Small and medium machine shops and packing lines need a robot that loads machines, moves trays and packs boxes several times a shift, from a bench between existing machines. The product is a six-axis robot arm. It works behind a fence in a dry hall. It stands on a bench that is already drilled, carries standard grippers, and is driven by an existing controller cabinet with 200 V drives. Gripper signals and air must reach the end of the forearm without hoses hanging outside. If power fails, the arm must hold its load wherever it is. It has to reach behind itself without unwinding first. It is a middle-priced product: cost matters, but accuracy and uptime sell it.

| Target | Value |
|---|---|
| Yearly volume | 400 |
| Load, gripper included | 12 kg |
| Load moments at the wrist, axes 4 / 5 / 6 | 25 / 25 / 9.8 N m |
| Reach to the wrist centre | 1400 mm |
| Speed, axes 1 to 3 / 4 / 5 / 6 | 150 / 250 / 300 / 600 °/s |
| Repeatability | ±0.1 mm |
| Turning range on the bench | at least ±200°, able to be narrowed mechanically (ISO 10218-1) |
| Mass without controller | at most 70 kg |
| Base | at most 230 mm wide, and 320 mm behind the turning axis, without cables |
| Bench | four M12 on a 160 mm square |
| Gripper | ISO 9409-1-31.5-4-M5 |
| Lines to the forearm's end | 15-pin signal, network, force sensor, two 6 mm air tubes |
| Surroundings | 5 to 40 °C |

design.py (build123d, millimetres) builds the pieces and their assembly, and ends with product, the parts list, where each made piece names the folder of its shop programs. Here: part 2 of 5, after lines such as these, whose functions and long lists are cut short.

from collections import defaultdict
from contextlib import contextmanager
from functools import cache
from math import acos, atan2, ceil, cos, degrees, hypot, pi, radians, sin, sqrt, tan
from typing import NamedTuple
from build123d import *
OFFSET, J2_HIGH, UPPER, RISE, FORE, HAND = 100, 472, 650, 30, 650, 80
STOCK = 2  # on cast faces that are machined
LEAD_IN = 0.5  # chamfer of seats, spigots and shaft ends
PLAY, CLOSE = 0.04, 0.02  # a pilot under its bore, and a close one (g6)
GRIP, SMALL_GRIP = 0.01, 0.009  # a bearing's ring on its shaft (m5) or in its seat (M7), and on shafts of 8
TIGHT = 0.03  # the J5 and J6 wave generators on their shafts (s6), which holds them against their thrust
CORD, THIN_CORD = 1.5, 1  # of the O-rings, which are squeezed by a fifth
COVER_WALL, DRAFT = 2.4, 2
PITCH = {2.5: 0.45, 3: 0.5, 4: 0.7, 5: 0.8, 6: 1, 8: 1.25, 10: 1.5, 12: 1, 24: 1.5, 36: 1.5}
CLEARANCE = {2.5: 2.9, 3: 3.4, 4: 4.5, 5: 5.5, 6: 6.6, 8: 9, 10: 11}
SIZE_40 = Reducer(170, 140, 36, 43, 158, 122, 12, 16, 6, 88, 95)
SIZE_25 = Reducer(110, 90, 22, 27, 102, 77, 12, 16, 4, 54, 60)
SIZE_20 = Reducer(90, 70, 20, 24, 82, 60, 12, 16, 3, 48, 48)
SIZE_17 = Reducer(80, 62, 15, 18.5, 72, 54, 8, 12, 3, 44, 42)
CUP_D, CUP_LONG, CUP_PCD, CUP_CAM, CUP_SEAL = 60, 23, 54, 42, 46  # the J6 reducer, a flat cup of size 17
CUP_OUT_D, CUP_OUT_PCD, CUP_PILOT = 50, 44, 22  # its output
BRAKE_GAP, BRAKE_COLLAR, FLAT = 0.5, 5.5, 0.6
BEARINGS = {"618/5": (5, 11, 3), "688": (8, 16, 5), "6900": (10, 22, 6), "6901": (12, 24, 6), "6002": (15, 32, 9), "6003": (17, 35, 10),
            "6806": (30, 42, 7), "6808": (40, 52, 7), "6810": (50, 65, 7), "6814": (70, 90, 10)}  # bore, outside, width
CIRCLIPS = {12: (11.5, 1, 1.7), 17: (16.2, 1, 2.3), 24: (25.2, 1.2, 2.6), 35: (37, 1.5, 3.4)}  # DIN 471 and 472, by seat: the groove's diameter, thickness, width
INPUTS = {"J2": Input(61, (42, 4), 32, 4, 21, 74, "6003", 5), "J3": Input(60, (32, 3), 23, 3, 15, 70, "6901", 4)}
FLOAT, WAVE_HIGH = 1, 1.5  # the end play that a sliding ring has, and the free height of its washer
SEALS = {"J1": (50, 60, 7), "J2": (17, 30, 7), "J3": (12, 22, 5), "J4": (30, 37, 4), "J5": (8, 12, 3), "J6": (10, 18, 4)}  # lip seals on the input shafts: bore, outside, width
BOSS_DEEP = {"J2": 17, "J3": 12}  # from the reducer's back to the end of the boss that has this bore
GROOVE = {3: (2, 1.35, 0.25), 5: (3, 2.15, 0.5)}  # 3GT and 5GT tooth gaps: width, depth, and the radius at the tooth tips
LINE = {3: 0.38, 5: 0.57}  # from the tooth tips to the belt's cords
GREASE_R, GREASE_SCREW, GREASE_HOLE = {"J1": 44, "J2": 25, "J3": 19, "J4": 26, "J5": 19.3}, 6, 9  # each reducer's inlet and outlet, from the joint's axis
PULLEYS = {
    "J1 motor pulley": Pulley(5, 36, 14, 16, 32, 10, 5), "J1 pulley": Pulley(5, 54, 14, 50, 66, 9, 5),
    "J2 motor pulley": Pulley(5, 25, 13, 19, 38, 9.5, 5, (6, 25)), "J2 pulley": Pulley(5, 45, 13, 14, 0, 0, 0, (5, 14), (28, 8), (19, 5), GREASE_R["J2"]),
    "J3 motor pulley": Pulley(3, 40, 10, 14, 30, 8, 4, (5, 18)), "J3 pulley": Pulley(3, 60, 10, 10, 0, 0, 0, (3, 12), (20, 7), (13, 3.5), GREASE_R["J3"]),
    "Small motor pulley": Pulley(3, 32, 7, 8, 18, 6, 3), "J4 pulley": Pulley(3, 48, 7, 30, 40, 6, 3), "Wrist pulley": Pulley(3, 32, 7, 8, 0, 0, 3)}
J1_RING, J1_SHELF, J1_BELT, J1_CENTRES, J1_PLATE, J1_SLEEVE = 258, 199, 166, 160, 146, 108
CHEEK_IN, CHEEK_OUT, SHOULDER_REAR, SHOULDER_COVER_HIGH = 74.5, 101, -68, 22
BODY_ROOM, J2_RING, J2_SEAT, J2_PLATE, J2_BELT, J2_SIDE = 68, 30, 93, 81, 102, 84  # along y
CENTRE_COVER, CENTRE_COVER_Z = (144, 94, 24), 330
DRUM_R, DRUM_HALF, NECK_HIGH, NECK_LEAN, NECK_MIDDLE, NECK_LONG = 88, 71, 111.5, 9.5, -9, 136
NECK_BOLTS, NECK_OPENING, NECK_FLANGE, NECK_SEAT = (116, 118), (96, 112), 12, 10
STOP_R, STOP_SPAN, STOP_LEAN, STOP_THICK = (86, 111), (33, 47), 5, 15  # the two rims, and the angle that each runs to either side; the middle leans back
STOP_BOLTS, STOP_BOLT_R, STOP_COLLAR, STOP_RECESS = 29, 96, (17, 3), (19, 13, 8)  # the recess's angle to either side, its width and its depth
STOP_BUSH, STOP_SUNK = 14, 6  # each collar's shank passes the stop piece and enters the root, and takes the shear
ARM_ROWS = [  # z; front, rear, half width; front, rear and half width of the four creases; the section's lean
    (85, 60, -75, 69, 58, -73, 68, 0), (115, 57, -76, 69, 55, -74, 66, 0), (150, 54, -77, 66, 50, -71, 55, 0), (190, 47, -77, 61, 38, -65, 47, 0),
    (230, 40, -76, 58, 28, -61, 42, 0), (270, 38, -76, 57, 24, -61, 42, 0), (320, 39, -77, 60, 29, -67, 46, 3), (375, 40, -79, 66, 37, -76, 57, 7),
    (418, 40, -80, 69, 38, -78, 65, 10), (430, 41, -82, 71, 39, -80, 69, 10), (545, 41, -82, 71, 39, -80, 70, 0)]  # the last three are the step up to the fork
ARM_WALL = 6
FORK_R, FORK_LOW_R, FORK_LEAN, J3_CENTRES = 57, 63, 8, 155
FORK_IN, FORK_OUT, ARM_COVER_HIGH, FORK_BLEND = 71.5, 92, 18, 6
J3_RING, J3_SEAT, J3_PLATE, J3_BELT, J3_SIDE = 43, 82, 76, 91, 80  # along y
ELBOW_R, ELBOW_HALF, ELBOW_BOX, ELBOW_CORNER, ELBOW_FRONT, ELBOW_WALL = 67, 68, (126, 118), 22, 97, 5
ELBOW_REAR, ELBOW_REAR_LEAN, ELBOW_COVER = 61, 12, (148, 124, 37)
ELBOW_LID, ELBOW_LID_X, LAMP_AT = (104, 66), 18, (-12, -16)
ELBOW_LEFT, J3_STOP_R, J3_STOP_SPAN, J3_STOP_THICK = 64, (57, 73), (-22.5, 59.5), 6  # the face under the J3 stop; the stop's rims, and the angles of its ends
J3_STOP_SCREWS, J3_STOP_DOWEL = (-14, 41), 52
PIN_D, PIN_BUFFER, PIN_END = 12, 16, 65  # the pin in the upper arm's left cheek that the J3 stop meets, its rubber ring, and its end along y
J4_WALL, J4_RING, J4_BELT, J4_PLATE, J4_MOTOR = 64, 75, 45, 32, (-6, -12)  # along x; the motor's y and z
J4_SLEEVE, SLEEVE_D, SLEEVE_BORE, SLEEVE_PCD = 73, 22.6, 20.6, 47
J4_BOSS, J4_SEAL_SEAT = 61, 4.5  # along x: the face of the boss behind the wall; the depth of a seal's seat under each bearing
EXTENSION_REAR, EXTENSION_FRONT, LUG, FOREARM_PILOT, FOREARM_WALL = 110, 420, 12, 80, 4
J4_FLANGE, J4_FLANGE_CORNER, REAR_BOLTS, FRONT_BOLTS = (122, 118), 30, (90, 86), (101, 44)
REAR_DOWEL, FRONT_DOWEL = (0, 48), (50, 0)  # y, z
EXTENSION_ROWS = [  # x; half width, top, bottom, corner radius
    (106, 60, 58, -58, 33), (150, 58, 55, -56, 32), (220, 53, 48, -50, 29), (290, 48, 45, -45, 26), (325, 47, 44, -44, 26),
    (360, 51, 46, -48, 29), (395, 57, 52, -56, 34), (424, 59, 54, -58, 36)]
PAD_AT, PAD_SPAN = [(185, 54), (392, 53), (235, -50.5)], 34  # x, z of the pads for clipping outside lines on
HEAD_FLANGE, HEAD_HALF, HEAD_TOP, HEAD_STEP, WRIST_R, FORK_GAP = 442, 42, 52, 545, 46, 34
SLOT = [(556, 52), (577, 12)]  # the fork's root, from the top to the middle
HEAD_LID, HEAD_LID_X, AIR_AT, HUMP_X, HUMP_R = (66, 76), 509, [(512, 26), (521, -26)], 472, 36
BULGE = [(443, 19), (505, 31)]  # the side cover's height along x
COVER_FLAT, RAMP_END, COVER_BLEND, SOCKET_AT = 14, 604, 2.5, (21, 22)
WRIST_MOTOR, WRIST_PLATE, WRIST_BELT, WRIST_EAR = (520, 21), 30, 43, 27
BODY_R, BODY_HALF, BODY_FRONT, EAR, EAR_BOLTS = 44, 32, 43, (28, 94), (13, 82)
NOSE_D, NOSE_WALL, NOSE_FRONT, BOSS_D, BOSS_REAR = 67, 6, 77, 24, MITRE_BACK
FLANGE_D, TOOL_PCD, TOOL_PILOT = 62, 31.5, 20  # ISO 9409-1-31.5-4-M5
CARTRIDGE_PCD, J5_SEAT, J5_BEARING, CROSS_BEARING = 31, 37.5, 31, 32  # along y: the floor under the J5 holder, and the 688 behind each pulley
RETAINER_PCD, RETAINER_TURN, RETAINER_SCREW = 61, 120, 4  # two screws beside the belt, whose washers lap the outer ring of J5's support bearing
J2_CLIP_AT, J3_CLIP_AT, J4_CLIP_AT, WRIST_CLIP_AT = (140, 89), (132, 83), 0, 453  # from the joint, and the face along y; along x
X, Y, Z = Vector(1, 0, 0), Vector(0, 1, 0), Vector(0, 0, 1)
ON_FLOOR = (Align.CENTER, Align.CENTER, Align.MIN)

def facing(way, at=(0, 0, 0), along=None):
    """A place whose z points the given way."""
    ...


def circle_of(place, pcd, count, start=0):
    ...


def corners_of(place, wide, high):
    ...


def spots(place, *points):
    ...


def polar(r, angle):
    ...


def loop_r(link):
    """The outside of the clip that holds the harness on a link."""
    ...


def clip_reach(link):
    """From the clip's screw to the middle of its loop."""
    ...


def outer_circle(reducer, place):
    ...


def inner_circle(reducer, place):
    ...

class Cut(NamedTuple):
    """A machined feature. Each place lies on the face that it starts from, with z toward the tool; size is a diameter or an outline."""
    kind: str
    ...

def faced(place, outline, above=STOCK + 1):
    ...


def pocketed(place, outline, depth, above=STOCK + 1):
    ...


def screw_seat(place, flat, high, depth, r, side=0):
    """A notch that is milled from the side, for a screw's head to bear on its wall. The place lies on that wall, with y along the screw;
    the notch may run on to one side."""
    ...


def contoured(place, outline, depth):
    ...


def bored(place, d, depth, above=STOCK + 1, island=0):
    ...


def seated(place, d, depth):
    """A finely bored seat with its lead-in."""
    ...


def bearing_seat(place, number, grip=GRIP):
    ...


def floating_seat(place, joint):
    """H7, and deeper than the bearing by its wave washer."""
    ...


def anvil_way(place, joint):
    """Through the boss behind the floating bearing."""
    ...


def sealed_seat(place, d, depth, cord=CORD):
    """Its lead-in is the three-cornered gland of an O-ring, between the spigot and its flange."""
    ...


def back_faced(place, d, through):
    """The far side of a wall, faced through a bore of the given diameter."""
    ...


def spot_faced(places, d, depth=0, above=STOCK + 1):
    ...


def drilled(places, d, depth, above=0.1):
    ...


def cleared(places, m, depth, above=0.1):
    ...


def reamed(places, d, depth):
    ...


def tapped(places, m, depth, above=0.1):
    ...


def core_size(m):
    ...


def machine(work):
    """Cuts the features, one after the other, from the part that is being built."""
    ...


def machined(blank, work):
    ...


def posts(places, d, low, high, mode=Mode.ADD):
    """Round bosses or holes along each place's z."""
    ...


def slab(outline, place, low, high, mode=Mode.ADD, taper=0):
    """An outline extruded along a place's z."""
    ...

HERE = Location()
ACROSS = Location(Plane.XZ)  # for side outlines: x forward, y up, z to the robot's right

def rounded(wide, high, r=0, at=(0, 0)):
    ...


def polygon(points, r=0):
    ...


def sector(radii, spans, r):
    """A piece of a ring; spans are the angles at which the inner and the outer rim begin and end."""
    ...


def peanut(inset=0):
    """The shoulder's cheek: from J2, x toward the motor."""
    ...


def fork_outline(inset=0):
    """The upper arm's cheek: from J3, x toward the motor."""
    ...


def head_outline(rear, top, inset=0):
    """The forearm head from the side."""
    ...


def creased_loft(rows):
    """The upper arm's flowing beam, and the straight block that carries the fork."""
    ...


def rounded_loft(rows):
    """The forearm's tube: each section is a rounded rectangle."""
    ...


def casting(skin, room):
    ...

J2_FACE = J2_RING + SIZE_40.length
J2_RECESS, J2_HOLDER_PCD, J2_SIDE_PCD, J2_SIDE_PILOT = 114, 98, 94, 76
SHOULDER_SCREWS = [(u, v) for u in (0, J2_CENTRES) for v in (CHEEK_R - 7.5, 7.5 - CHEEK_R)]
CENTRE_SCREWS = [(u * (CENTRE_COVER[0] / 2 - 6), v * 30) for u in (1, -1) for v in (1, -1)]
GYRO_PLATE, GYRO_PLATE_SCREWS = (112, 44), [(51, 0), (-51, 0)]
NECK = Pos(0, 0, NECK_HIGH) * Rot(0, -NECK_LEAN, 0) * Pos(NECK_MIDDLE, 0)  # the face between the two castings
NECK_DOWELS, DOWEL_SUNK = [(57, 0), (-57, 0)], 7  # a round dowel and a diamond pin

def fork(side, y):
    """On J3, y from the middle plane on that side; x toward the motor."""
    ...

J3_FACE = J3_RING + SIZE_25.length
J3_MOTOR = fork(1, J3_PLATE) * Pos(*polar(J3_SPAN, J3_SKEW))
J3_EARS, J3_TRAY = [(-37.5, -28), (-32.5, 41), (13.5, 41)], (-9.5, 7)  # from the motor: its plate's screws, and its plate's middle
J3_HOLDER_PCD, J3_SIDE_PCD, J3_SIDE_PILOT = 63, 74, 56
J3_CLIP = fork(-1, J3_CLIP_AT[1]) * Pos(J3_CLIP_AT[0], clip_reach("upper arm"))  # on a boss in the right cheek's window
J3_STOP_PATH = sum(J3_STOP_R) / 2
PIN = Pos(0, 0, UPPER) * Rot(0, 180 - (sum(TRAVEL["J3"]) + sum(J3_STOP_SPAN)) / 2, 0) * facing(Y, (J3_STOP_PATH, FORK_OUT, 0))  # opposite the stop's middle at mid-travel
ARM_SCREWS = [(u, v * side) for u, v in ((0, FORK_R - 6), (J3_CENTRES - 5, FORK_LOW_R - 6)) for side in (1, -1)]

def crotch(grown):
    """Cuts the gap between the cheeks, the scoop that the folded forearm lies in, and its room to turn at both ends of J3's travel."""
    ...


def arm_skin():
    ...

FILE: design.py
@cache
def arm_room():
    w = ARM_WALL
    rows = [(z, f - w, r + w, h - w, n - w + 0.5, t + w - 0.5, e - w + 0.5, lean) for z, f, r, h, n, t, e, lean in ARM_ROWS]
    with BuildPart() as room:
        add(creased_loft(rows))
        crotch(w)
        posts(corners_of(NECK, *NECK_BOLTS), 24 + 2 * w, -30, 140, Mode.SUBTRACT)
        slab(rounded(300, 300), NECK, -60, NECK_FLANGE - 2, Mode.SUBTRACT)
        slab(rounded(*NECK_OPENING, 34), NECK, -20, NECK_FLANGE + 1)
        slab(rounded(66, 63, 10.5), J3_MOTOR, -J3_PLATE - 62, 10)
        slab(rounded(76, 76, 30, (J3_CENTRES + 15, 0)), fork(-1, 0), 30, 90)
        for side in (1, -1):
            with BuildPart():  # the tray under the cover
                slab(fork_outline(5), fork(side, 0), J3_PLATE + STOCK if side > 0 else 77, FORK_OUT + 20)
                posts(spots(fork(side, 0), *ARM_SCREWS), 12, 70, FORK_OUT + STOCK, Mode.SUBTRACT)
                posts([fork(side, 0)], SIZE_25.inner - 2, 70, (J3_SEAT if side > 0 else J3_SIDE) + STOCK, Mode.SUBTRACT)
                if side > 0:
                    posts([PIN], 2 * PIN_D, 70 - FORK_OUT, STOCK, Mode.SUBTRACT)
                    posts([PIN], PIN_D - 2 * STOCK, 70 - FORK_OUT, 10)  # the boss is cored, so that it freezes with the cheek
            posts([fork(side, 0)], (SIZE_25.pilot if side > 0 else J3_SIDE_PILOT) - 2 * STOCK, 60, FORK_OUT + 10)
        posts([J3_CLIP], 12, -15, STOCK, Mode.SUBTRACT)
    return room.part


def neck_work():
    under = NECK * Rot(180, 0, 0)
    seats = [screw_seat(NECK * facing(v * Y, (u * NECK_BOLTS[0] / 2, v * DRUM_HALF, NECK_SEAT), along=-v * X), 16, 12, DRUM_HALF - NECK_BOLTS[1] / 2 + 8, 3, -6 * u * v)
             for u in (1, -1) for v in (1, -1)]
    return [*seats, faced(under, rounded(156, 156)), cleared(corners_of(under, *NECK_BOLTS), 8, NECK_FLANGE + 2), reamed(spots(under, *NECK_DOWELS), 6, 7)]


def fork_work():
    left, right, seat, side = fork(1, FORK_OUT), fork(-1, FORK_OUT), fork(1, J3_SEAT), fork(-1, J3_SIDE)
    return [
        faced(left, rounded(J3_CENTRES + 134, 134, 0, (J3_CENTRES / 2 + 3, 0))), bored(seat, SIZE_25.inner - 1, 0), sealed_seat(seat, SIZE_25.pilot, J3_SEAT - J3_FACE + 3),
        back_faced(fork(1, J3_FACE), SIZE_25.inner, SIZE_25.pilot), pocketed(J3_MOTOR, rounded(104, 99, 41, J3_TRAY), 0),
        cleared(inner_circle(SIZE_25, seat), 4, J3_SEAT - J3_FACE + 1), tapped(circle_of(seat, J3_HOLDER_PCD, 4), 3, 7.5),
        tapped(spots(J3_MOTOR, *J3_EARS), 4, 9), tapped(spots(left, *ARM_SCREWS), 4, 9), reamed([PIN], PIN_D, FORK_OUT - FORK_IN + 2),
        faced(right, rounded(J3_CENTRES + 134, 134, 0, (J3_CENTRES / 2 + 3, 0))), bored(side, SIZE_25.inner - 1, 0), seated(side, J3_SIDE_PILOT, J3_SIDE - FORK_IN + 1),
        tapped(circle_of(side, J3_SIDE_PCD, 5, 36), 4, 10), tapped(spots(right, *ARM_SCREWS), 4, 9), spot_faced([J3_CLIP], 14), tapped([J3_CLIP], 4, 10)]


def make_arm():
    return machined(casting(arm_skin(), arm_room()), fork_work() + neck_work())


# ================================================================ elbow
J3_BACK = facing(Y, (0, J3_RING, 0))
J4_BACK = facing(X, (J4_RING, 0, RISE))
J4_MOTOR_PLACE = facing(X, (J4_PLATE, *J4_MOTOR))
ELBOW_TOP = RISE + ELBOW_BOX[1] / 2
ELBOW_BACK = Rot(0, ELBOW_REAR_LEAN, 0) * facing(-X, (-ELBOW_REAR, 0, 2), along=Z)  # x up, y to the left
ELBOW_ROOF = facing(Z, (ELBOW_LID_X, 0, ELBOW_TOP + 0.5))
ELBOW_SCREWS = [(u * 56, v * (ELBOW_COVER[1] / 2 - 6)) for u in (1, -1) for v in (1, -1)]
ELBOW_GYRO = ELBOW_BACK * Pos(24, 0) * Rot(0, 0, -90)
ROOF_SCREWS = [(u, v) for u in (-46, 0, 46) for v in (-28, 28)]
SMALL_EARS = [(WRIST_EAR, 0), (-WRIST_EAR, 0)]
J4_LIP, J4_SEAL = 33, J4_RING - BEARINGS["6806"][2] - FLOAT - J4_SEAL_SEAT  # the bore behind the rear seal, and the floor under it
J4_PORTS = [facing(-Z, ((J4_WALL + J4_RING) / 2, side * GREASE_R["J4"], RISE - ELBOW_BOX[1] / 2)) for side in (1, -1)]  # grease in and out, underneath
J3_STOP_FACE = facing(Y, (0, ELBOW_LEFT, 0), along=-X)  # x rearward, y up
*J3_STOP_HOLES, J3_STOP_PIN = (polar(J3_STOP_PATH, 180 - angle) for angle in (*J3_STOP_SCREWS, J3_STOP_DOWEL))


def j3_stop_outline(grown=0):
    low, high = J3_STOP_R
    return sector((low - grown, high + grown), [(180 - J3_STOP_SPAN[1] - grown, 180 - J3_STOP_SPAN[0] + grown)] * 2, 2 + grown)


@cache
def elbow_skin():
    with BuildPart() as skin:
        slab(rounded(*ELBOW_BOX, ELBOW_CORNER), facing(X, (0, 0, RISE)), -90, ELBOW_FRONT + STOCK)
        slab(rounded(ELBOW_COVER[0] - 10, ELBOW_BOX[0] - 1, 20, (-6, 0)), ELBOW_BACK, -ELBOW_REAR + 6, 10)
        posts([ACROSS], 2 * ELBOW_R, -ELBOW_LEFT - STOCK, ELBOW_HALF + STOCK)
        slab(j3_stop_outline(1), J3_STOP_FACE, J3_RING - ELBOW_LEFT, STOCK)
        slab(rounded(300, 300), ELBOW_BACK, STOCK, 60, Mode.SUBTRACT)
        slab(rounded(*ELBOW_LID, 6), ELBOW_ROOF, -2, STOCK)
    return skin.part


@cache
def elbow_room():
    w = ELBOW_WALL
    with BuildPart() as room:
        slab(rounded(ELBOW_BOX[0] - 2 * w, ELBOW_BOX[1] - 2 * w - 2, ELBOW_CORNER - w, (0, -1)), facing(X, (0, 0, RISE)), -90, J4_WALL)
        slab(rounded(ELBOW_COVER[0] - 20, ELBOW_BOX[0] - 2 * w - 2, 15, (-6, 0)), ELBOW_BACK, -ELBOW_REAR + 11, 20)
        posts([ACROSS], 2 * (ELBOW_R - w), -ELBOW_BOX[0] / 2 + w - 1, ELBOW_BOX[0] / 2 - w + 1)
        slab(rounded(40, 200, 0, (J4_WALL + 20, 0)), ACROSS, -80, 80, Mode.SUBTRACT)
        slab(rounded(300, 300), ELBOW_BACK, 20, 80, Mode.SUBTRACT)
        with BuildPart(mode=Mode.SUBTRACT):  # the bulkhead, and the ring and boss on it
            posts([J3_BACK], SIZE_25.outer + 9, -15, 40)
            posts([J3_BACK], 2 * 45, -15, -7, Mode.SUBTRACT)
            posts([J3_BACK], 32, -BOSS_DEEP["J3"], 0)
        slab(rounded(12, 30, 0, (J4_WALL - 4, 0)), ACROSS, -J3_RING, 15 - J3_RING, Mode.SUBTRACT)  # a web that feeds the ring from the J4 wall
        posts([facing(-Y)], 78, ELBOW_HALF - 11, ELBOW_HALF, Mode.SUBTRACT)
        slab(j3_stop_outline(1), J3_STOP_FACE, J3_RING - ELBOW_LEFT, STOCK, Mode.SUBTRACT)
        posts(spots(ELBOW_BACK, *ELBOW_SCREWS), 13, -14, STOCK, Mode.SUBTRACT)
        for u, _ in GYRO_PLATE_SCREWS:
            slab(rounded(20, 12, 5, (u * 1.08, 0)), ELBOW_GYRO, -10, STOCK, Mode.SUBTRACT)
        posts(spots(J4_MOTOR_PLACE, *SMALL_EARS), 10, 3 - STOCK, J4_WALL - J4_PLATE + 1, Mode.SUBTRACT)
        posts([facing(X, (0, 0, RISE))], 48, J4_BOSS, J4_WALL + 1, Mode.SUBTRACT)
        posts([facing(-Y)], 58, ELBOW_HALF - 20, ELBOW_HALF + 20)
        posts([J3_BACK], SIZE_25.outer - 2 * STOCK, STOCK, ELBOW_HALF - J3_RING + 20)
        posts([J4_BACK], SIZE_20.outer - 2 * STOCK, STOCK, ELBOW_FRONT - J4_RING + 20)
        posts([J4_BACK], J4_LIP - 2 * STOCK, -20, 10)
        slab(rounded(ELBOW_LID[0] - 18, ELBOW_LID[1] - 18, 8), ELBOW_ROOF, -12, 20)
    return room.part


def elbow_work():
    left, right, front = facing(Y, (0, ELBOW_LEFT, 0)), facing(-Y, (0, -ELBOW_HALF, 0)), facing(X, (ELBOW_FRONT, 0, RISE))
    ears, mouths = spots(facing(-X, (J4_PLATE + 3, *J4_MOTOR)), *SMALL_EARS), circle_of(J4_BACK, 2 * GREASE_R["J4"], 2)
    return [
        faced(left, rounded(150, 150)), seated(left, SIZE_25.outer, ELBOW_LEFT - J3_RING), floating_seat(J3_BACK, "J3"), anvil_way(J3_BACK, "J3"),
        tapped(outer_circle(SIZE_25, J3_BACK), 4, 9.5), tapped(spots(J3_STOP_FACE, *J3_STOP_HOLES), 6, 16), reamed(spots(J3_STOP_FACE, J3_STOP_PIN), 6, 7.5),
        faced(right, rounded(150, 150)), bearing_seat(right, "6810"),
        faced(front, rounded(134, 128)), seated(front, SIZE_20.outer, ELBOW_FRONT - J4_RING), bored(J4_BACK, J4_LIP, J4_RING - J4_BOSS + 1, 0.1),
        floating_seat(J4_BACK, "J4"), seated(facing(X, (J4_SEAL + J4_SEAL_SEAT, 0, RISE)), SEALS["J4"][1], J4_SEAL_SEAT), tapped(outer_circle(SIZE_20, J4_BACK), 3, 12),
        spot_faced(mouths, 8, 1.5, 0.1), drilled(mouths, 4, (J4_RING - J4_WALL) / 2),
        drilled(J4_PORTS, core_size(GREASE_SCREW), ELBOW_BOX[1] / 2), tapped(J4_PORTS, GREASE_SCREW, 8),
        faced(ELBOW_ROOF, rounded(ELBOW_LID[0] + 4, ELBOW_LID[1] + 4)), tapped(spots(ELBOW_ROOF, *ROOF_SCREWS), 3, 8.7),
        faced(ELBOW_BACK, rounded(170, 146)), tapped(spots(ELBOW_BACK, *ELBOW_SCREWS), 4, 9), tapped(spots(ELBOW_GYRO, *GYRO_PLATE_SCREWS), 3, 6),
        spot_faced(ears, 12), tapped(ears, 3, 8.5)]


def make_elbow():
    return machined(casting(elbow_skin(), elbow_room()), elbow_work())


# ================================================================ forearm: extension and head
EXTENSION_BACK, HEAD_JOINT = facing(-X, (EXTENSION_REAR, 0, 0)), facing(X, (EXTENSION_FRONT, 0, 0))
PADS = [facing(Z if z > 0 else -Z, (x, 0, z)) for x, z in PAD_AT]
PAD_HOLES = [pad * Pos(0, side * PAD_SPAN / 2) for pad in PADS for side in (1, -1)]


def screw_grooves(grown):
    """The four grooves along the extension's corners that lead to its screws."""
    for u in (1, -1):
        for v in (1, -1):
            at = (u * (REAR_BOLTS[0] / 2 + 13), v * (REAR_BOLTS[1] / 2 + 13))
            slab(rounded(41 + 2 * grown, 41 + 2 * grown, 6 + grown, at), facing(X), EXTENSION_REAR + LUG - 4 * grown, 340, Mode.SUBTRACT)


@cache
def extension_skin():
    with BuildPart() as skin:
        add(rounded_loft(EXTENSION_ROWS))
        screw_grooves(0)
        slab(rounded(*J4_FLANGE, J4_FLANGE_CORNER), facing(X), EXTENSION_REAR - 5, EXTENSION_REAR + LUG + STOCK)
        slab(rounded(200, 200), facing(X), EXTENSION_REAR - STOCK, EXTENSION_FRONT + STOCK, Mode.INTERSECT)
        for pad in PADS:
            slab(rounded(16, 50, 7), pad, -5, 0)
    return skin.part


@cache
def extension_room():
    w = FOREARM_WALL
    with BuildPart() as room:
        add(rounded_loft([(x, half - w, top - w, low + w, r - w) for x, half, top, low, r in EXTENSION_ROWS]))
        screw_grooves(w)
        slab(rounded(200, 200), facing(X), EXTENSION_REAR + 10, EXTENSION_FRONT - 8, Mode.INTERSECT)
        posts(corners_of(HEAD_JOINT, *FRONT_BOLTS), 13, -21, 0, Mode.SUBTRACT)
        posts(PAD_HOLES, 12, -11.5, 0, Mode.SUBTRACT)
        posts([EXTENSION_BACK, HEAD_JOINT], FOREARM_PILOT - 2 * STOCK, -11, 20)
    return room.part


def extension_work():
    half = J4_FLANGE[0] / 2
    seats = [screw_seat(facing(u * Y, (EXTENSION_REAR + LUG, u * half, v * REAR_BOLTS[1] / 2), along=u * Z), 9, 8, half - REAR_BOLTS[0] / 2 + 5, 2.5, 12 * u * v)
             for u in (1, -1) for v in (1, -1)]
    return [faced(EXTENSION_BACK, rounded(130, 130)), seated(EXTENSION_BACK, FOREARM_PILOT, 4), cleared(corners_of(EXTENSION_BACK, *REAR_BOLTS), 5, LUG + STOCK + 1),
            reamed([facing(-X, (EXTENSION_REAR, *REAR_DOWEL))], 6, 6), reamed([HEAD_JOINT * Pos(*FRONT_DOWEL)], 6, 6), *seats,
            faced(HEAD_JOINT, rounded(130, 130)), seated(HEAD_JOINT, FOREARM_PILOT, 4), tapped(corners_of(HEAD_JOINT, *FRONT_BOLTS), 5, 14.5)]


def pad_work():
    return [tapped(PAD_HOLES, 4, 6)]


def make_extension():
    return machined(casting(extension_skin(), extension_room()), extension_work() + pad_work())


def head_side(side, y):
    """A side of the head: x forward; y points down on the left and up on the right."""
    return facing(side * Y, (0, side * y, 0))


HEAD_ROOF = facing(Z, (HEAD_LID_X, 0, HEAD_TOP + 1))
HEAD_BOLT_SEAT, HEAD_SPIGOT = HEAD_FLANGE - 5, facing(-X, (EXTENSION_FRONT - 3, 0, 0))
WRIST_CLIP = facing(Y, (WRIST_CLIP_AT, -loop_r("forearm"), -clip_reach("forearm")))  # on a post behind the motors, in reach through the left side
HUMP_FACE, HUMP_SCREWS = facing(X, (HUMP_X, 0, HEAD_TOP - 20)), [(12, 27), (-12, 27)]
HEAD_SCREWS = [(x, v * side) for x, v in ((451, 44), (568, 43), (FORE, 41)) for side in (1, -1)] + [(FORE + 41, 0)]
HEAD_LID_SCREWS = [(u, v) for u in (-28, 28) for v in (-32, 32)]
J5_BACK = FORK_GAP - SIZE_17.length
AIR_BENDS, AIR_SLOT = [(489, 13), (489, -13)], 12  # where the tubes turn down behind the J5 motor, and their slots in the roof


def wrist_motor(side):
    """The J5 motor lies above with its pulley on the left, the J6 motor below with its pulley on the right."""
    return head_side(side, WRIST_PLATE) * Pos(WRIST_MOTOR[0], -WRIST_MOTOR[1])


def fork_root(back, reach):
    (x0, z0), (x1, z1) = SLOT
    return [(x0 - back - 8, z0 + 15), (x1 - back, z1), (x1 - back, -z1), (x0 - back - 8, -z0 - 15), (reach, -z0 - 15), (reach, z0 + 15)]


@cache
def head_skin():
    _, half, top, low, r = EXTENSION_ROWS[-1]
    with BuildPart() as skin:
        slab(head_outline(HEAD_FLANGE - 4, HEAD_TOP), ACROSS, -HEAD_HALF - STOCK, HEAD_HALF + STOCK)
        slab(polygon(fork_root(0, 720), 14), ACROSS, -FORK_GAP - 1, FORK_GAP + 1, Mode.SUBTRACT)
        for side in (1, -1):
            posts([head_side(side, 0) * Pos(FORE, 0)], SIZE_17.inner + 2, FORK_GAP - 1.5, FORK_GAP + 2)
        slab(rounded(2 * half, top - low, r, (0, (top + low) / 2)), facing(X), EXTENSION_FRONT - STOCK, HEAD_FLANGE)
        posts([facing(X)], FOREARM_PILOT + 2 * STOCK, EXTENSION_FRONT - 3 - STOCK, EXTENSION_FRONT)
        with BuildPart():  # the hump behind the connector mount
            with Locations(HUMP_FACE * Rot(180, 0, 0)):
                Cone(HUMP_R, 21, HUMP_X - 430, align=ON_FLOOR)
        slab(rounded(*HEAD_LID, 5), HEAD_ROOF, -3, STOCK)
    return skin.part


@cache
def head_room():
    with BuildPart() as room:
        slab(rounded(130, 92, 6, (522, 0)), ACROSS, -HEAD_HALF - 20, HEAD_HALF + 20)
        slab(rounded(34, 86, 6, (446, 0)), ACROSS, -36, 36)
        slab(polygon(fork_root(6, 720), 14), ACROSS, -80, 80, Mode.SUBTRACT)
        for side in (1, -1):  # two lugs for each motor plate
            slab(rounded(11, 44, 5, (-WRIST_EAR - 1, -15)), wrist_motor(side), -7, STOCK, Mode.SUBTRACT)
            slab(rounded(34, 11, 5, (WRIST_EAR + 13, 0)), wrist_motor(side), -7, STOCK, Mode.SUBTRACT)
        posts([facing(X)], FOREARM_PILOT - 14, EXTENSION_FRONT - 24, 440)
        with Locations(HUMP_FACE * Pos(0, 0, -8) * Rot(180, 0, 0)):
            Cone(HUMP_R - 8, 18, 28, align=ON_FLOOR)
        slab(rounded(30, 40, 7, (WRIST_CLIP_AT + 8, -14)), ACROSS, -HEAD_HALF - 20, 0)
        slab(rounded(10, 40, 4.9, (0, 15)), WRIST_CLIP, -12, -2, Mode.SUBTRACT)
        posts([WRIST_CLIP], 10, -12, STOCK, Mode.SUBTRACT)
    return room.part


def air_slot(port, bend):
    with BuildSketch() as outline:
        SlotCenterToCenter(hypot(port[0] - bend[0], port[1] - bend[1]), AIR_SLOT)
    middle = Pos((port[0] + bend[0]) / 2 - HEAD_LID_X, (port[1] + bend[1]) / 2) * Rot(0, 0, degrees(atan2(port[1] - bend[1], port[0] - bend[0])))
    return pocketed(HEAD_ROOF * middle, outline.sketch, 7.5, 0.1)


def retainers():
    """On the right cheek, opposite each other round the support bearing."""
    return circle_of(head_side(-1, HEAD_HALF) * Pos(FORE, 0), RETAINER_PCD, 2, RETAINER_TURN)


def head_work():
    left, right = (head_side(side, HEAD_HALF) * Pos(FORE, 0) for side in (1, -1))
    seat, half = left * Pos(0, 0, J5_SEAT - HEAD_HALF), EXTENSION_ROWS[-1][1]
    work = [faced(HEAD_SPIGOT, rounded(90, 90)), bored(HEAD_SPIGOT, 150, 3, 0.1, FOREARM_PILOT - 3 * PLAY),
            cleared(corners_of(facing(-X, (EXTENSION_FRONT, 0, 0)), *FRONT_BOLTS), 5, HEAD_FLANGE - EXTENSION_FRONT + 1), reamed([facing(-X, (EXTENSION_FRONT, *FRONT_DOWEL))], 6, 8),
            pocketed(HEAD_ROOF, rounded(HEAD_LID[0] + 6, HEAD_LID[1] + 12), 0), *map(air_slot, AIR_AT, AIR_BENDS), tapped(spots(HEAD_ROOF, *HEAD_LID_SCREWS), 3, 8.2),
            pocketed(facing(Z, (FORE, 0, 34)), rounded(110, 2 * FORK_GAP, 11), 68, 1), tapped(spots(HUMP_FACE, *HUMP_SCREWS), 2.5, 5.5)]
    for side in (1, -1):
        face = head_side(side, HEAD_HALF)
        work += [screw_seat(facing(side * Y, (HEAD_BOLT_SEAT, side * half, v * FRONT_BOLTS[1] / 2), along=side * Z), 9, 9, half - FRONT_BOLTS[0] / 2 + 5, 2) for v in (1, -1)]
        work += [pocketed(face, rounded(270, 130, 0, (HEAD_FLANGE + 135, 0)), 0), pocketed(wrist_motor(side), rounded(70, 46, 6), 0),
                 tapped(spots(wrist_motor(side), *SMALL_EARS), 3, 8), tapped(spots(face, *HEAD_SCREWS), 3, 8.5)]
    return work + [bored(left, SIZE_17.inner, HEAD_HALF - J5_SEAT), sealed_seat(seat, SIZE_17.pilot, J5_SEAT - FORK_GAP + 3, THIN_CORD), cleared(inner_circle(SIZE_17, seat), 3, 6),
                   spot_faced([WRIST_CLIP], 12), tapped([WRIST_CLIP], 4, 10), bored(right, 49, 11), bearing_seat(right, "6808"),
                   tapped(retainers(), RETAINER_SCREW, 11.5)]


def make_head():
    return machined(casting(head_skin(), head_room()), head_work())


# ================================================================ moulded covers; each stands on its rim at z = 0
SEAT, HIGH_SEAT = 3, 9  # under a cover's screw heads


def pan(outline, high, edge):
    with BuildPart() as body:
        slab(outline, HERE, 0, high, taper=DRAFT)
        fillet(body.faces().sort_by(Axis.Z)[-1].edges(), edge)
    return body.part


def ridges(part):
    """The edges above the rim at which two faces make an outside corner."""
    for edge in part.edges():
        point = edge @ 0.5
        a, b = (face.normal_at(point) for face in part.faces() if edge in face.edges())
        if point.Z > 0.1 and a.get_angle(b) > 5 and not part.is_inside(point + (a - b).normalized() * 0.2):
            yield edge


def notched(outside, inside, notches, m, seat=SEAT):
    """A cover's outside and its room, with a drafted notch at each screw: (x, y, the way it opens). The room's corners are rounded by half a wall."""
    wide, forms = 1.75 * m + 1.4, []
    for body, grown, low in ((outside, 0, seat), (inside, COVER_WALL - 0.4 - (seat - SEAT) / 6, -0.01)):
        with BuildPart() as form:
            add(body)
            for x, y, way in notches:
                with BuildSketch(Pos(x, y, low) * Rot(0, 0, way)):
                    SlotCenterPoint((8, 0), (0, 0), wide + 2 * grown)
                extrude(amount=40, taper=-DRAFT, mode=Mode.SUBTRACT)
            if body is inside:
                fillet(list(ridges(form.part)), COVER_WALL / 2)
        forms.append(form.part)
    return *forms, [(x, y, CLEARANCE[m]) for x, y, _ in notches], seat


def shell(outside, room, holes, seat):
    with BuildPart() as cover:
        add(outside)
        add(room, mode=Mode.SUBTRACT)
        for x, y, d in holes:
            posts([Pos(x, y)], d, -1, seat + 1, Mode.SUBTRACT)
    return cover.part


def sideways(screws):
    return [(x, y, 90 if y > 0 else -90 if y < 0 else 0) for x, y in screws]


@cache
def shoulder_cover_form():
    w = COVER_WALL
    return notched(pan(peanut(1), SHOULDER_COVER_HIGH, 14), pan(peanut(1 + w), SHOULDER_COVER_HIGH - w, 14 - w), sideways(SHOULDER_SCREWS), 4, HIGH_SEAT)


def make_shoulder_cover():
    return shell(*shoulder_cover_form())


@cache
def arm_cover_form():
    w = COVER_WALL
    return notched(pan(fork_outline(1), ARM_COVER_HIGH, 12), pan(fork_outline(1 + w), ARM_COVER_HIGH - w, 12 - w), sideways(ARM_SCREWS), 4, HIGH_SEAT)


def make_arm_cover():
    return shell(*arm_cover_form())


def vault(size, corner, end, edge, inset):
    """A cover that is arched along x, from the given height at its ends."""
    long, wide, high = size
    r = ((long / 2)**2 + (high - end)**2) / (2 * (high - end))
    with BuildPart() as body:
        slab(rounded(long - 2 * inset, wide - 2 * inset, corner - inset), HERE, 0, high + 2, taper=DRAFT)
        posts([Pos(0, 0, high - r) * ACROSS], 2 * (r - inset), -wide, wide, Mode.INTERSECT)
        fillet(body.faces().sort_by(Axis.Z)[-1].edges(), edge - inset)
    return body.part

@cache
def centre_cover_form():
    return notched(*(vault(CENTRE_COVER, 12, 10, 7, inset) for inset in (0, COVER_WALL)), [(x, y, 0 if x > 0 else 180) for x, y in CENTRE_SCREWS], 4)


def make_centre_cover():
    return shell(*centre_cover_form())


@cache
def elbow_cover_form():
    return notched(*(vault(ELBOW_COVER, 20, 8, 8, inset) for inset in (0, COVER_WALL)), sideways(ELBOW_SCREWS), 4)


def make_elbow_cover():
    return shell(*elbow_cover_form())


def forearm_cover_body(inset):
    """A flat over the belt, a bulge with bevelled flanks over the motors, and a ramp on one half; the other half is the connector's recess."""
    (rear, start), (knee, high), front = BULGE[0], BULGE[1], FORE + 2 * WRIST_R
    top, low, step, middle = high - inset, COVER_FLAT - inset, HEAD_STEP - inset, (HEAD_STEP + RAMP_END) / 2 - inset
    with BuildPart() as body:
        with BuildSketch(Plane.XZ):
            with BuildLine():
                Bezier((step, top), (middle - 4, top), (middle - 2, low), (RAMP_END - inset, low))
                Polyline((RAMP_END - inset, low), (front, low), (front, -1), (rear - 5, -1), (rear - 5, start - 1 - inset), (knee, top), (step, top))
            make_face()
        extrude(amount=70, both=True)
        slab(head_outline(rear, HEAD_TOP - 1, inset + 0.5), HERE, 0, 40, Mode.INTERSECT, DRAFT)
        with BuildPart(mode=Mode.INTERSECT):
            for x, z in ((rear - 5, start - 1), (knee, high), (front, high)):
                with BuildSketch(Plane.YZ.offset(x)):
                    flank = [(56, -9), (56, z - 18 - 1.4 * inset), (28, z + 10 - 1.4 * inset)]
                    add(polygon(flank + [(-y, v) for y, v in flank[::-1]]))
            loft(ruled=True)
        slab(rounded(200, 80, 0, (step + 100 + (6 - low) * tan(radians(DRAFT)), inset - 39.5)), HERE, low, 40, Mode.SUBTRACT, -DRAFT)
        if not inset:
            fillet(list(ridges(body.part)), COVER_BLEND)
    return body.part


SOCKET_WALL = Pos(HEAD_STEP + 6 * tan(radians(DRAFT)), -SOCKET_AT[0]) * Rot(0, -DRAFT, 0) * facing(X, (0, 0, SOCKET_AT[1]))
D_SUB = {15: (33.3, 29), 25: (47, 42.5)}  # IEC 60807-3, by contacts: the screws' centres, and the width of the cut-out
D_SUB_HIGH = 11.4


def socket_screws(contacts):
    return [(way * D_SUB[contacts][0] / 2, 0) for way in (1, -1)]


def d_sub_outline(contacts, inset=0):
    """The cut-out in a panel; its flanks lean 10 degrees."""
    half, high, lean = D_SUB[contacts][1] / 2 - inset + 0.5, D_SUB_HIGH / 2 - inset, tan(radians(10))
    return polygon([(-half, high), (2 * high * lean - half, -high), (half - 2 * high * lean, -high), (half, high)], 3.3 - inset)


def socket_pins():
    """What the mould's slide cores through the wall of the connector's recess."""
    place = facing(X, SOCKET_WALL.position)
    with BuildPart() as pins:
        slab(d_sub_outline(15), place, -4, 1)
        posts(spots(place, *socket_screws(15)), CLEARANCE[3], -4, 1)
    return pins.part


@cache
def forearm_cover_form():
    return notched(forearm_cover_body(0), forearm_cover_body(COVER_WALL - 0.2), sideways(HEAD_SCREWS), 3)


def make_forearm_cover():
    with BuildPart() as cover:
        add(shell(*forearm_cover_form()))
        add(socket_pins(), mode=Mode.SUBTRACT)
    return cover.part


class Turned(NamedTuple):
    """Steps of (diameter, length) along z from 0, outside and inside."""
    outside: list
    inside: list = []
    edge: float = LEAD_IN
    centre: float = 0  # the depth of a 60 degree centre hole at z = 0, in slender shafts
    groove: tuple = ()  # for a circlip: the seat's diameter, and the z where the groove begins
    flare: float = 0  # the radius of the bore's mouth at z = 0


def chain(steps, edge, way):
    """The corners (r, z) of a stepped face, its free edges chamfered; way is 1 outside and -1 inside."""
    points, z = [], 0
    for k, (d, long) in enumerate(steps):
        r, ends = d / 2, []
        for other in (steps[k - 1] if k else None, steps[k + 1] if k + 1 < len(steps) else None):
            rise = way * (r - other[0] / 2) if other else 2 * edge
            ends.append(max(min(edge, rise / 2, long / 3), 0))
        points += [(r - way * ends[0], z)] * bool(ends[0]) + [(r, z + ends[0]), (r, z + long - ends[1])] + [(r - way * ends[1], z + long)] * bool(ends[1])
        z += long
    return points


def length(profile):
    return sum(long for _, long in profile.outside)


def groove_size(profile):
    """Its floor's diameter, and the z of its two flanks."""
    seat, low = profile.groove
    return CIRCLIPS[seat][0], low, low + CIRCLIPS[seat][1] + 0.1


def turned(profile):
    inside = chain(profile.inside, profile.edge, -1) if profile.inside else (
        [(profile.centre * tan(radians(30)), 0)] * bool(profile.centre) + [(0, profile.centre), (0, length(profile))])
    if profile.flare:
        inside[:2] = [(inside[1][0], 0)]
    with BuildPart() as piece:
        with BuildSketch(Plane.XZ) as section:
            add(polygon(chain(profile.outside, profile.edge, 1) + inside[::-1]))
            if profile.flare:
                fillet(section.vertices().sort_by_distance((*inside[0], 0))[0], profile.flare)
            if profile.groove:
                d, low, high = groove_size(profile)
                add(rounded(2, high - low, 0, (d / 2 + (-1 if profile.inside else 1), (low + high) / 2)), mode=Mode.SUBTRACT)
        revolve(axis=Axis.Z)
    return piece.part


def end(z, way=1):
    return facing(way * Z, (0, 0, z))


def key_seat(d, middle, key):
    """For a DIN 6885 A key of (width, length), sunk 0.6 of its height."""
    with BuildSketch() as outline:
        SlotOverall(key[1], key[0])
    return pocketed(facing(X, (d / 2, 0, middle), along=Z), outline.sketch, 0.6 * key[0], 0.5)


def flat(d, low, high):
    return pocketed(facing(X, (d / 2, 0, (low + high) / 2), along=Z), rounded(high - low, d + 6), FLAT, 0.5)


def keyway(bore, key):
    """How far a DIN 6885 keyway reaches from the hub's axis."""
    return bore / 2 + 0.4 * key[0] + 0.3


def hub_start(joint):
    """Along y: where the pulley's nose meets the input shaft's shoulder, past the bearing, its circlip and the seal."""
    side = INPUTS[joint]
    return side.seat + BEARINGS[side.bearing][2] + 2 + SEALS[joint][2] + 1


def stub(joint):
    """The length of the input shaft's end, which stops short of the washer."""
    pulley = PULLEYS[f"{joint} pulley"]
    return pulley.nose[1] + pulley.face + rim(pulley) - pulley.well[1] - 0.5


def rim(pulley):
    """The flange's thickness."""
    return 1.5 if pulley.pitch == 5 else 1


def input_shaft(joint):
    side, pulley, shoulder = INPUTS[joint], PULLEYS[f"{joint} pulley"], hub_start(joint) - INPUTS[joint].floor
    (flange, thick), (bore, _, wide), seat = side.flange, BEARINGS[side.bearing], side.seat - side.floor
    steps = [(flange - CLOSE, thick), (side.collar, seat - thick), (bore + GRIP, shoulder - seat), (pulley.bore, stub(joint))]
    return Turned(steps, edge=0.3, groove=(bore, seat + wide)), lambda: [
        key_seat(pulley.bore, shoulder + stub(joint) / 2, pulley.key), cleared(circle_of(end(0, -1), side.pcd, 4, 45), side.screw, thick + 1),
        tapped([end(shoulder + stub(joint))], side.end_screw, 2.5 * side.end_screw)]


def grease_ports(joint, face):
    """The inlet, and opposite it the outlet, which is opened while the grease goes in."""
    return circle_of(face, 2 * GREASE_R[joint], 2, 120)


def bearing_holder(joint, pilot, low, seat, flange, pcd, m):
    """It stands from low along y, and its flange (diameter, thickness) lies on the seat. The bearing is shut in between a shoulder and a circlip."""
    side, high = INPUTS[joint], seat + flange[1] - low
    _, outside, wide = BEARINGS[side.bearing]
    bearing_end, seal_end = side.seat + wide - low, hub_start(joint) - 1 - low
    inside = [(outside - GRIP, bearing_end), (SEALS[joint][1], seal_end - bearing_end), (SEALS[joint][1] + 2, high - seal_end)]
    return Turned([(pilot, seat - low), flange], inside, groove=(outside, side.seat - low - CIRCLIPS[outside][1] - 0.1)), lambda: [
        cleared(circle_of(end(high), pcd, 4), m, flange[1] + 1), drilled(grease_ports(joint, end(high)), core_size(GREASE_SCREW), high + 1),
        tapped(grease_ports(joint, end(high)), GREASE_SCREW, 8)]


J5_KEY, J5_WAVE, J5_SHAFT_END = (3, 7), 25, J5_BACK - 3  # width and length; along y: the middle of the wave generator, and the shaft's inner end
CROSS_END, J6_SHAFT_END = 8, 8  # from the wrist's centre
HOLDER_LOW = 3  # how far a spigot enters a circular spline
J5_HOLDER, NOSE_BOSS = J5_SEAT + 2 - FORK_GAP + HOLDER_LOW, BODY_FRONT - BOSS_REAR  # from each spigot's end: the face under the screws' heads, and the ears
COLLAR_SHANK = STOP_THICK + STOP_SUNK - 0.5
TURNED = {
    "J2 input shaft": input_shaft("J2"),
    "J3 input shaft": input_shaft("J3"),
    "J5 input shaft": (Turned([(5 + 0.8 * GRIP, 3), (7, 1), (10 + TIGHT, 12.5), (13, 1), (10, 1), (8 + SMALL_GRIP, 19)], edge=0.3, centre=1.7),
                       lambda: [key_seat(10, J5_WAVE - J5_SHAFT_END, J5_KEY), flat(8, 30.5, 39)]),
    "J6 cross shaft": (Turned([(8 + SMALL_GRIP, CROSS_BEARING + 5 - CROSS_END), (SEALS["J6"][0] - CLOSE, WRIST_BELT - CROSS_BEARING - 5), (8 + SMALL_GRIP, 7)], edge=0.3, centre=1.7),
                       lambda: [flat(8, -2, 11), flat(8, 35.5, 44)]),
    "J6 input shaft": (Turned([(8 + SMALL_GRIP, 40), (10, 2), (8 + TIGHT, 10)], edge=0.3, centre=1.7), lambda: [flat(8, -2, 11), flat(8, 43, 54)]),
    "J2 bearing holder": bearing_holder("J2", SIZE_40.pilot - 2 * PLAY, J2_FACE - HOLDER_LOW, J2_SEAT, (108, 5), J2_HOLDER_PCD, 4),
    "J3 bearing holder": bearing_holder("J3", SIZE_25.pilot - PLAY, J3_FACE - HOLDER_LOW, J3_SEAT, (69, 4), J3_HOLDER_PCD, 3),
    "J5 bearing holder": (Turned([(SIZE_17.pilot - CLOSE, J5_HOLDER - 2), (SIZE_17.inner - 1, 2), (22, 2)], [(16, 5 + FLOAT), (SEALS["J5"][1], 3.5), (9.5, 1)], 0.3),
                          lambda: [cleared(inner_circle(SIZE_17, end(J5_HOLDER)), 3, 3), tapped(grease_ports("J5", end(J5_HOLDER)), 3, J5_HOLDER + 1)]),
    # The side plates and the cartridge slide in their support bearings, so that the crossed rollers alone locate J2, J3 and J5.
    "J2 side plate": (Turned([(70 - CLOSE, 10 + FLOAT), (J2_SIDE_PILOT - PLAY, J2_SIDE - DRUM_HALF - FLOAT), (106, 5)], [(60, 28)]),
                      lambda: [cleared(circle_of(end(28), J2_SIDE_PCD, 6, 30), 5, 6)]),
    "J3 side plate": (Turned([(50 - CLOSE, 7 + FLOAT), (J3_SIDE_PILOT - PLAY, J3_SIDE - ELBOW_HALF - FLOAT), (84, 4)], [(42, 23)]),
                      lambda: [cleared(circle_of(end(23), J3_SIDE_PCD, 5, 36), 4, 5)]),
    "J1 sleeve": (Turned([(40, J1_SLEEVE - 2.5), (60 - PLAY, 2.5)], [(37, J1_SLEEVE)], 0.4), lambda: []),
    "J4 sleeve": (Turned([(SLEEVE_D, J4_SLEEVE - 2), (SLEEVE_PCD + 6, 2)], [(SLEEVE_BORE, J4_SLEEVE)], 0.3), lambda: [cleared(circle_of(end(J4_SLEEVE), SLEEVE_PCD, 4, 45), 3, 3)]),
    "Sleeve mouth": (Turned([(28, 8)], [(SLEEVE_BORE - 0.6, 4), (SLEEVE_D - 0.1, 4)], 0.3, flare=3), lambda: []),
    "J4 flange": (Turned([(SIZE_20.pilot - PLAY, HOLDER_LOW), (149, 11), (FOREARM_PILOT - 3 * PLAY, 3)], [(42 - GRIP, 7), (SEALS["J4"][1], J4_SEAL_SEAT), (23, 7 - J4_SEAL_SEAT), (68, 3)]),
                  lambda: [contoured(end(14), rounded(*J4_FLANGE, J4_FLANGE_CORNER), 11.5), cleared(inner_circle(SIZE_20, end(14)), 3, 12),
                           tapped(corners_of(end(14), *REAR_BOLTS), 5, 12.6), tapped(circle_of(end(14), SLEEVE_PCD, 4, 45), 3, 5), reamed([end(14) * Pos(*REAR_DOWEL)], 6, 8)]),
    "J6 cartridge": (Turned([(BOSS_D - PLAY, BODY_HALF - BOSS_REAR), (43, 3 - FLOAT / 2), (40 - CLOSE, 7 + FLOAT / 2)],
                            [(16 - GRIP, 5), (14, CROSS_BEARING - BOSS_REAR - 5), (16 - GRIP, 6), (SEALS["J6"][1], 4)], 0.3),
                     lambda: [spot_faced(circle_of(end(22), CARTRIDGE_PCD, 4, 45), 6, 3.2, 0.1), cleared(circle_of(end(18.8), CARTRIDGE_PCD, 4, 45), 3, 8)]),
    "Wrist nose": (Turned([(BOSS_D - PLAY, NOSE_BOSS), (100, NOSE_WALL), (NOSE_D, NOSE_FRONT - BODY_FRONT - NOSE_WALL)],
                          [(16 - GRIP, 5), (14, NOSE_BOSS - 5), (16 - GRIP, NOSE_WALL), (CUP_D + PLAY, NOSE_FRONT - BODY_FRONT - NOSE_WALL)], 0.3),
                   lambda: [contoured(end(NOSE_BOSS, -1), nose_outline(), NOSE_WALL + 0.2), spot_faced(circle_of(end(NOSE_BOSS, -1), CUP_PCD, 8, 22.5), 6, 3.2, 0.1),
                            cleared(circle_of(end(NOSE_BOSS + 3.2, -1), CUP_PCD, 8, 22.5), 3, 4), cleared(corners_of(end(NOSE_BOSS, -1), *EAR_BOLTS), 4, NOSE_WALL + 1)]),
    "Tool flange": (Turned([(CUP_PILOT - PLAY, 2), (CUP_D - 2, 5), (FLANGE_D, 2.5)], [(8, 5.5), (TOOL_PILOT, 4)], 0.3),
                    lambda: [spot_faced(circle_of(end(9.5), CUP_OUT_PCD, 6), 6, 3.3, 0.1), cleared(circle_of(end(6.2), CUP_OUT_PCD, 6), 3, 5),
                             tapped(circle_of(end(9.5), TOOL_PCD, 4, 45), 5, 9.1), reamed([end(9.5) * Pos(0, TOOL_PCD / 2)], 5, 8.5)]),
    "Stop collar": (Turned([(STOP_BUSH - PLAY, COLLAR_SHANK), STOP_COLLAR], [(10.5, COLLAR_SHANK + STOP_COLLAR[1])], 0.3), lambda: []),
    "J3 stop pin": (Turned([(PIN_D + PLAY, FORK_OUT - PIN_END), (PIN_D + 3, 2)]), lambda: []),
}


def nose_outline():
    with BuildSketch() as outline:
        Circle(NOSE_D / 2 + 0.3)
        RectangleRounded(*EAR, 6)
        fillet([v for v in outline.vertices() if abs(v.Y) < NOSE_D / 2 and abs(v.X) < EAR[0]], 4.5)
    return outline.sketch


def make_turned(name):
    profile, work = TURNED[name]
    return machined(turned(profile), work())


# ---------------------------------------------------------------- pulleys
def tip_d(pulley):
    return round(pulley.teeth * pulley.pitch / pi - 2 * LINE[pulley.pitch], 2)


def pulley_profile(pulley):
    outside = [(pulley.hub_d, pulley.hub)] * bool(pulley.hub) + [(round(tip_d(pulley)) + pulley.pitch + 1, rim(pulley)), (tip_d(pulley), pulley.face)]
    outside, well = outside + [pulley.nose] * bool(pulley.nose), [pulley.well] * bool(pulley.well)
    return Turned(outside, well + [(pulley.bore + 0.03, sum(long for _, long in outside) - sum(deep for _, deep in well))], 0.3)


def set_screws(pulley):
    """Two places on the hub or the toothed rim, with z pointing outward; the first lies over the shaft's flat or key."""
    r, z = (pulley.hub_d / 2, pulley.hub / 2) if pulley.hub else (tip_d(pulley) / 2, rim(pulley) + pulley.face / 2)
    return [Rot(0, 0, angle) * facing(X, (r, 0, z)) for angle in (0, 90 if pulley.bore < 25 else 30)] if pulley.screw else []


def pulley_work(pulley):
    if not pulley.screw:
        return [drilled(circle_of(end(rim(pulley) + pulley.face), 2 * pulley.grease, 3), GREASE_HOLE, rim(pulley) + pulley.face + 0.5)]
    wall = ((pulley.hub_d or tip_d(pulley)) - pulley.bore) / 2
    places, plain = set_screws(pulley), max(wall - 2.5 * pulley.screw, 0)
    return [drilled(places, pulley.screw + 0.2, plain)] * (plain > 2) + [tapped(places, pulley.screw, wall + 2 * PITCH[pulley.screw])]


def tooth_gaps(pulley):
    """Their size is the width, the radius on which their round bottoms are centred, and the radius of the tips with the centre of its arc."""
    wide, deep, tip = GROOVE[pulley.pitch]
    r, aside_ = tip_d(pulley) / 2, wide / 2 + tip
    size = wide, r - deep + wide / 2, tip, (sqrt((r - tip)**2 - aside_**2), aside_)
    return Cut("teeth", circle_of(end(pulley.hub + rim(pulley) + pulley.face), 0, pulley.teeth), size, pulley.face)


def gap_outline(pulley):
    wide, r, tip, (x, y) = tooth_gaps(pulley).size
    land = Vector(x, y) * (1 + tip / hypot(x, y))
    with BuildSketch() as gap:
        with BuildLine():
            Polyline((r, wide / 2), (x, wide / 2))
            RadiusArc((x, wide / 2), land, -tip)
            Polyline(land, (land.X + 1, land.Y), (land.X + 1, 0))
            RadiusArc((r, wide / 2), (r - wide / 2, 0), -wide / 2)
            mirror(about=Plane.XZ)
        make_face()
    return gap.sketch


def make_pulley(name):
    pulley = PULLEYS[name]
    with BuildPart() as piece:
        add(turned(pulley_profile(pulley)))
        machine(pulley_work(pulley))
        if pulley.key:
            slab(rounded(keyway(pulley.bore, pulley.key), pulley.key[0] + CLOSE, 0, (keyway(pulley.bore, pulley.key) / 2, 0)), HERE, 0, 40, Mode.SUBTRACT)
        with BuildSketch(Plane.XY.offset(pulley.hub + rim(pulley))):
            with PolarLocations(0, pulley.teeth):
                add(gap_outline(pulley))
        extrude(amount=pulley.face + 1, mode=Mode.SUBTRACT)
    return piece.part


# ================================================================ milled pieces
def wrist_outline(ears):
    """From the side: round about J5, with a flat front for the nose; the middle carries the two ears."""
    with BuildSketch() as outline:
        Circle(BODY_R)
        add(polygon([(12, -BODY_R + 2), (BODY_FRONT + 1, -NOSE_D / 2), (BODY_FRONT + 1, NOSE_D / 2), (12, BODY_R - 2)], 0))
        if ears:
            add(polygon([(0, -BODY_R + 1), (29, -EAR[1] / 2), (BODY_FRONT + 1, -EAR[1] / 2), (BODY_FRONT + 1, EAR[1] / 2), (29, EAR[1] / 2), (0, BODY_R - 1)]))
        fillet([v for v in outline.vertices() if 5 < v.X < 28 and abs(hypot(v.X, v.Y) - BODY_R) < 0.01], 20)
    return outline.sketch


WRIST_BLOCK = (-BODY_R - 2, -BODY_HALF - 3, -EAR[1] / 2 - 2), (BODY_FRONT + 3, BODY_HALF + 3, EAR[1] / 2 + 2)
J5_FLOOR = facing(Y, (0, J5_BACK, 0))
WRIST_RIGHT, WRIST_FRONT = facing(-Y, (0, -BODY_HALF, 0)), facing(X, (BODY_FRONT, 0, 0))
MITRE_PORTS = [Rot(0, angle, 0) * facing(X, (BODY_R, 0, 0)) for angle in (-135, 135)]  # the mitre gears' grease, in and out; that of J6 comes out here too


def wrist_work():
    left, step = facing(Y, (0, BODY_HALF, 0)), BODY_HALF - EAR[0] / 2
    return [
        faced(left, rounded(96, 102), 3), contoured(left, wrist_outline(True), BODY_HALF + EAR[0] / 2 + 0.5), contoured(left, wrist_outline(False), step),
        seated(left, SIZE_17.outer, BODY_HALF - J5_BACK), bearing_seat(J5_FLOOR, "618/5", grip=0), bored(J5_FLOOR, 9, 7, 0.1),
        tapped(outer_circle(SIZE_17, J5_FLOOR), 3, 6.5),
        faced(WRIST_RIGHT, rounded(96, 102), 3), contoured(WRIST_RIGHT, wrist_outline(False), step), sealed_seat(WRIST_RIGHT, BOSS_D, BODY_HALF + 10.5, THIN_CORD),
        tapped(circle_of(WRIST_RIGHT, CARTRIDGE_PCD, 4, 45), 3, 7),
        faced(WRIST_FRONT, rounded(70, 100), 1.5), sealed_seat(WRIST_FRONT, BOSS_D, BODY_FRONT - 7.5, THIN_CORD), tapped(corners_of(WRIST_FRONT, *EAR_BOLTS), 4, 7.5),
        drilled(MITRE_PORTS, core_size(GREASE_SCREW), BODY_R - BOSS_D / 2 + 1), tapped(MITRE_PORTS, GREASE_SCREW, 8)]


def make_wrist_body():
    low, high = map(Vector, WRIST_BLOCK)
    with BuildPart() as body:
        with Locations((low + high) / 2):
            Box(*(high - low))
        machine(wrist_work())
    return body.part


HEAT_BLOCK = (12, 60, 70)


def heat_block_work():
    return [tapped([end(0)], 5, 12)]


def make_heat_block():
    with BuildPart() as block:
        slab(rounded(*HEAT_BLOCK[:2]), HERE, -HEAT_BLOCK[2], 0)
        machine(heat_block_work())
    return block.part


# ================================================================ flat pieces, cut by laser
class Bracket(NamedTuple):
    """An angle whose foot points to +x; the holes and taps of its leg are (y, z, size), and its foot has bores and slots as a plate has."""
    thick: float
    wide: float
    foot: float
    high: float
    screws: list
    holes: list = []
    taps: list = []
    bores: list = []
    slots: list = []


class Plate(NamedTuple):
    """holes are (x, y, d), slots (x, y, width, length, angle), taps (x, y, thread); drills are holes too narrow or too near an edge for the laser, windows are outlines, work is other cuts."""
    outline: object
    thick: float
    holes: list = []
    slots: list = []
    taps: list = []
    drills: list = []
    windows: list = []
    work: list = []


def at_size(points, size):
    return [(x, y, size) for x, y in points]


def square_of(side):
    return [(u * side / 2, v * side / 2) for u in (1, -1) for v in (1, -1)]


def motor_holes(motor):
    return [(0, 0, motor.pilot + 0.3)] + at_size(square_of(motor.pcd / sqrt(2)), CLEARANCE[motor.screw])


def ear_slots(ears, m, angle=0):
    """Slots that let a motor move 1.5 each way to tension its belt."""
    return [(x, y, CLEARANCE[m], CLEARANCE[m] + 3, angle) for x, y in ears]


def stop_end(side):
    """On the inner corner of a slanted end of the stop piece: x along the end, z out of it."""
    inner, outer = (Vector(polar(r, 90 - side * span)) for r, span in zip(STOP_R, STOP_SPAN))
    along = (outer - inner).normalized()
    return facing(side * along.cross(Z), inner, along)
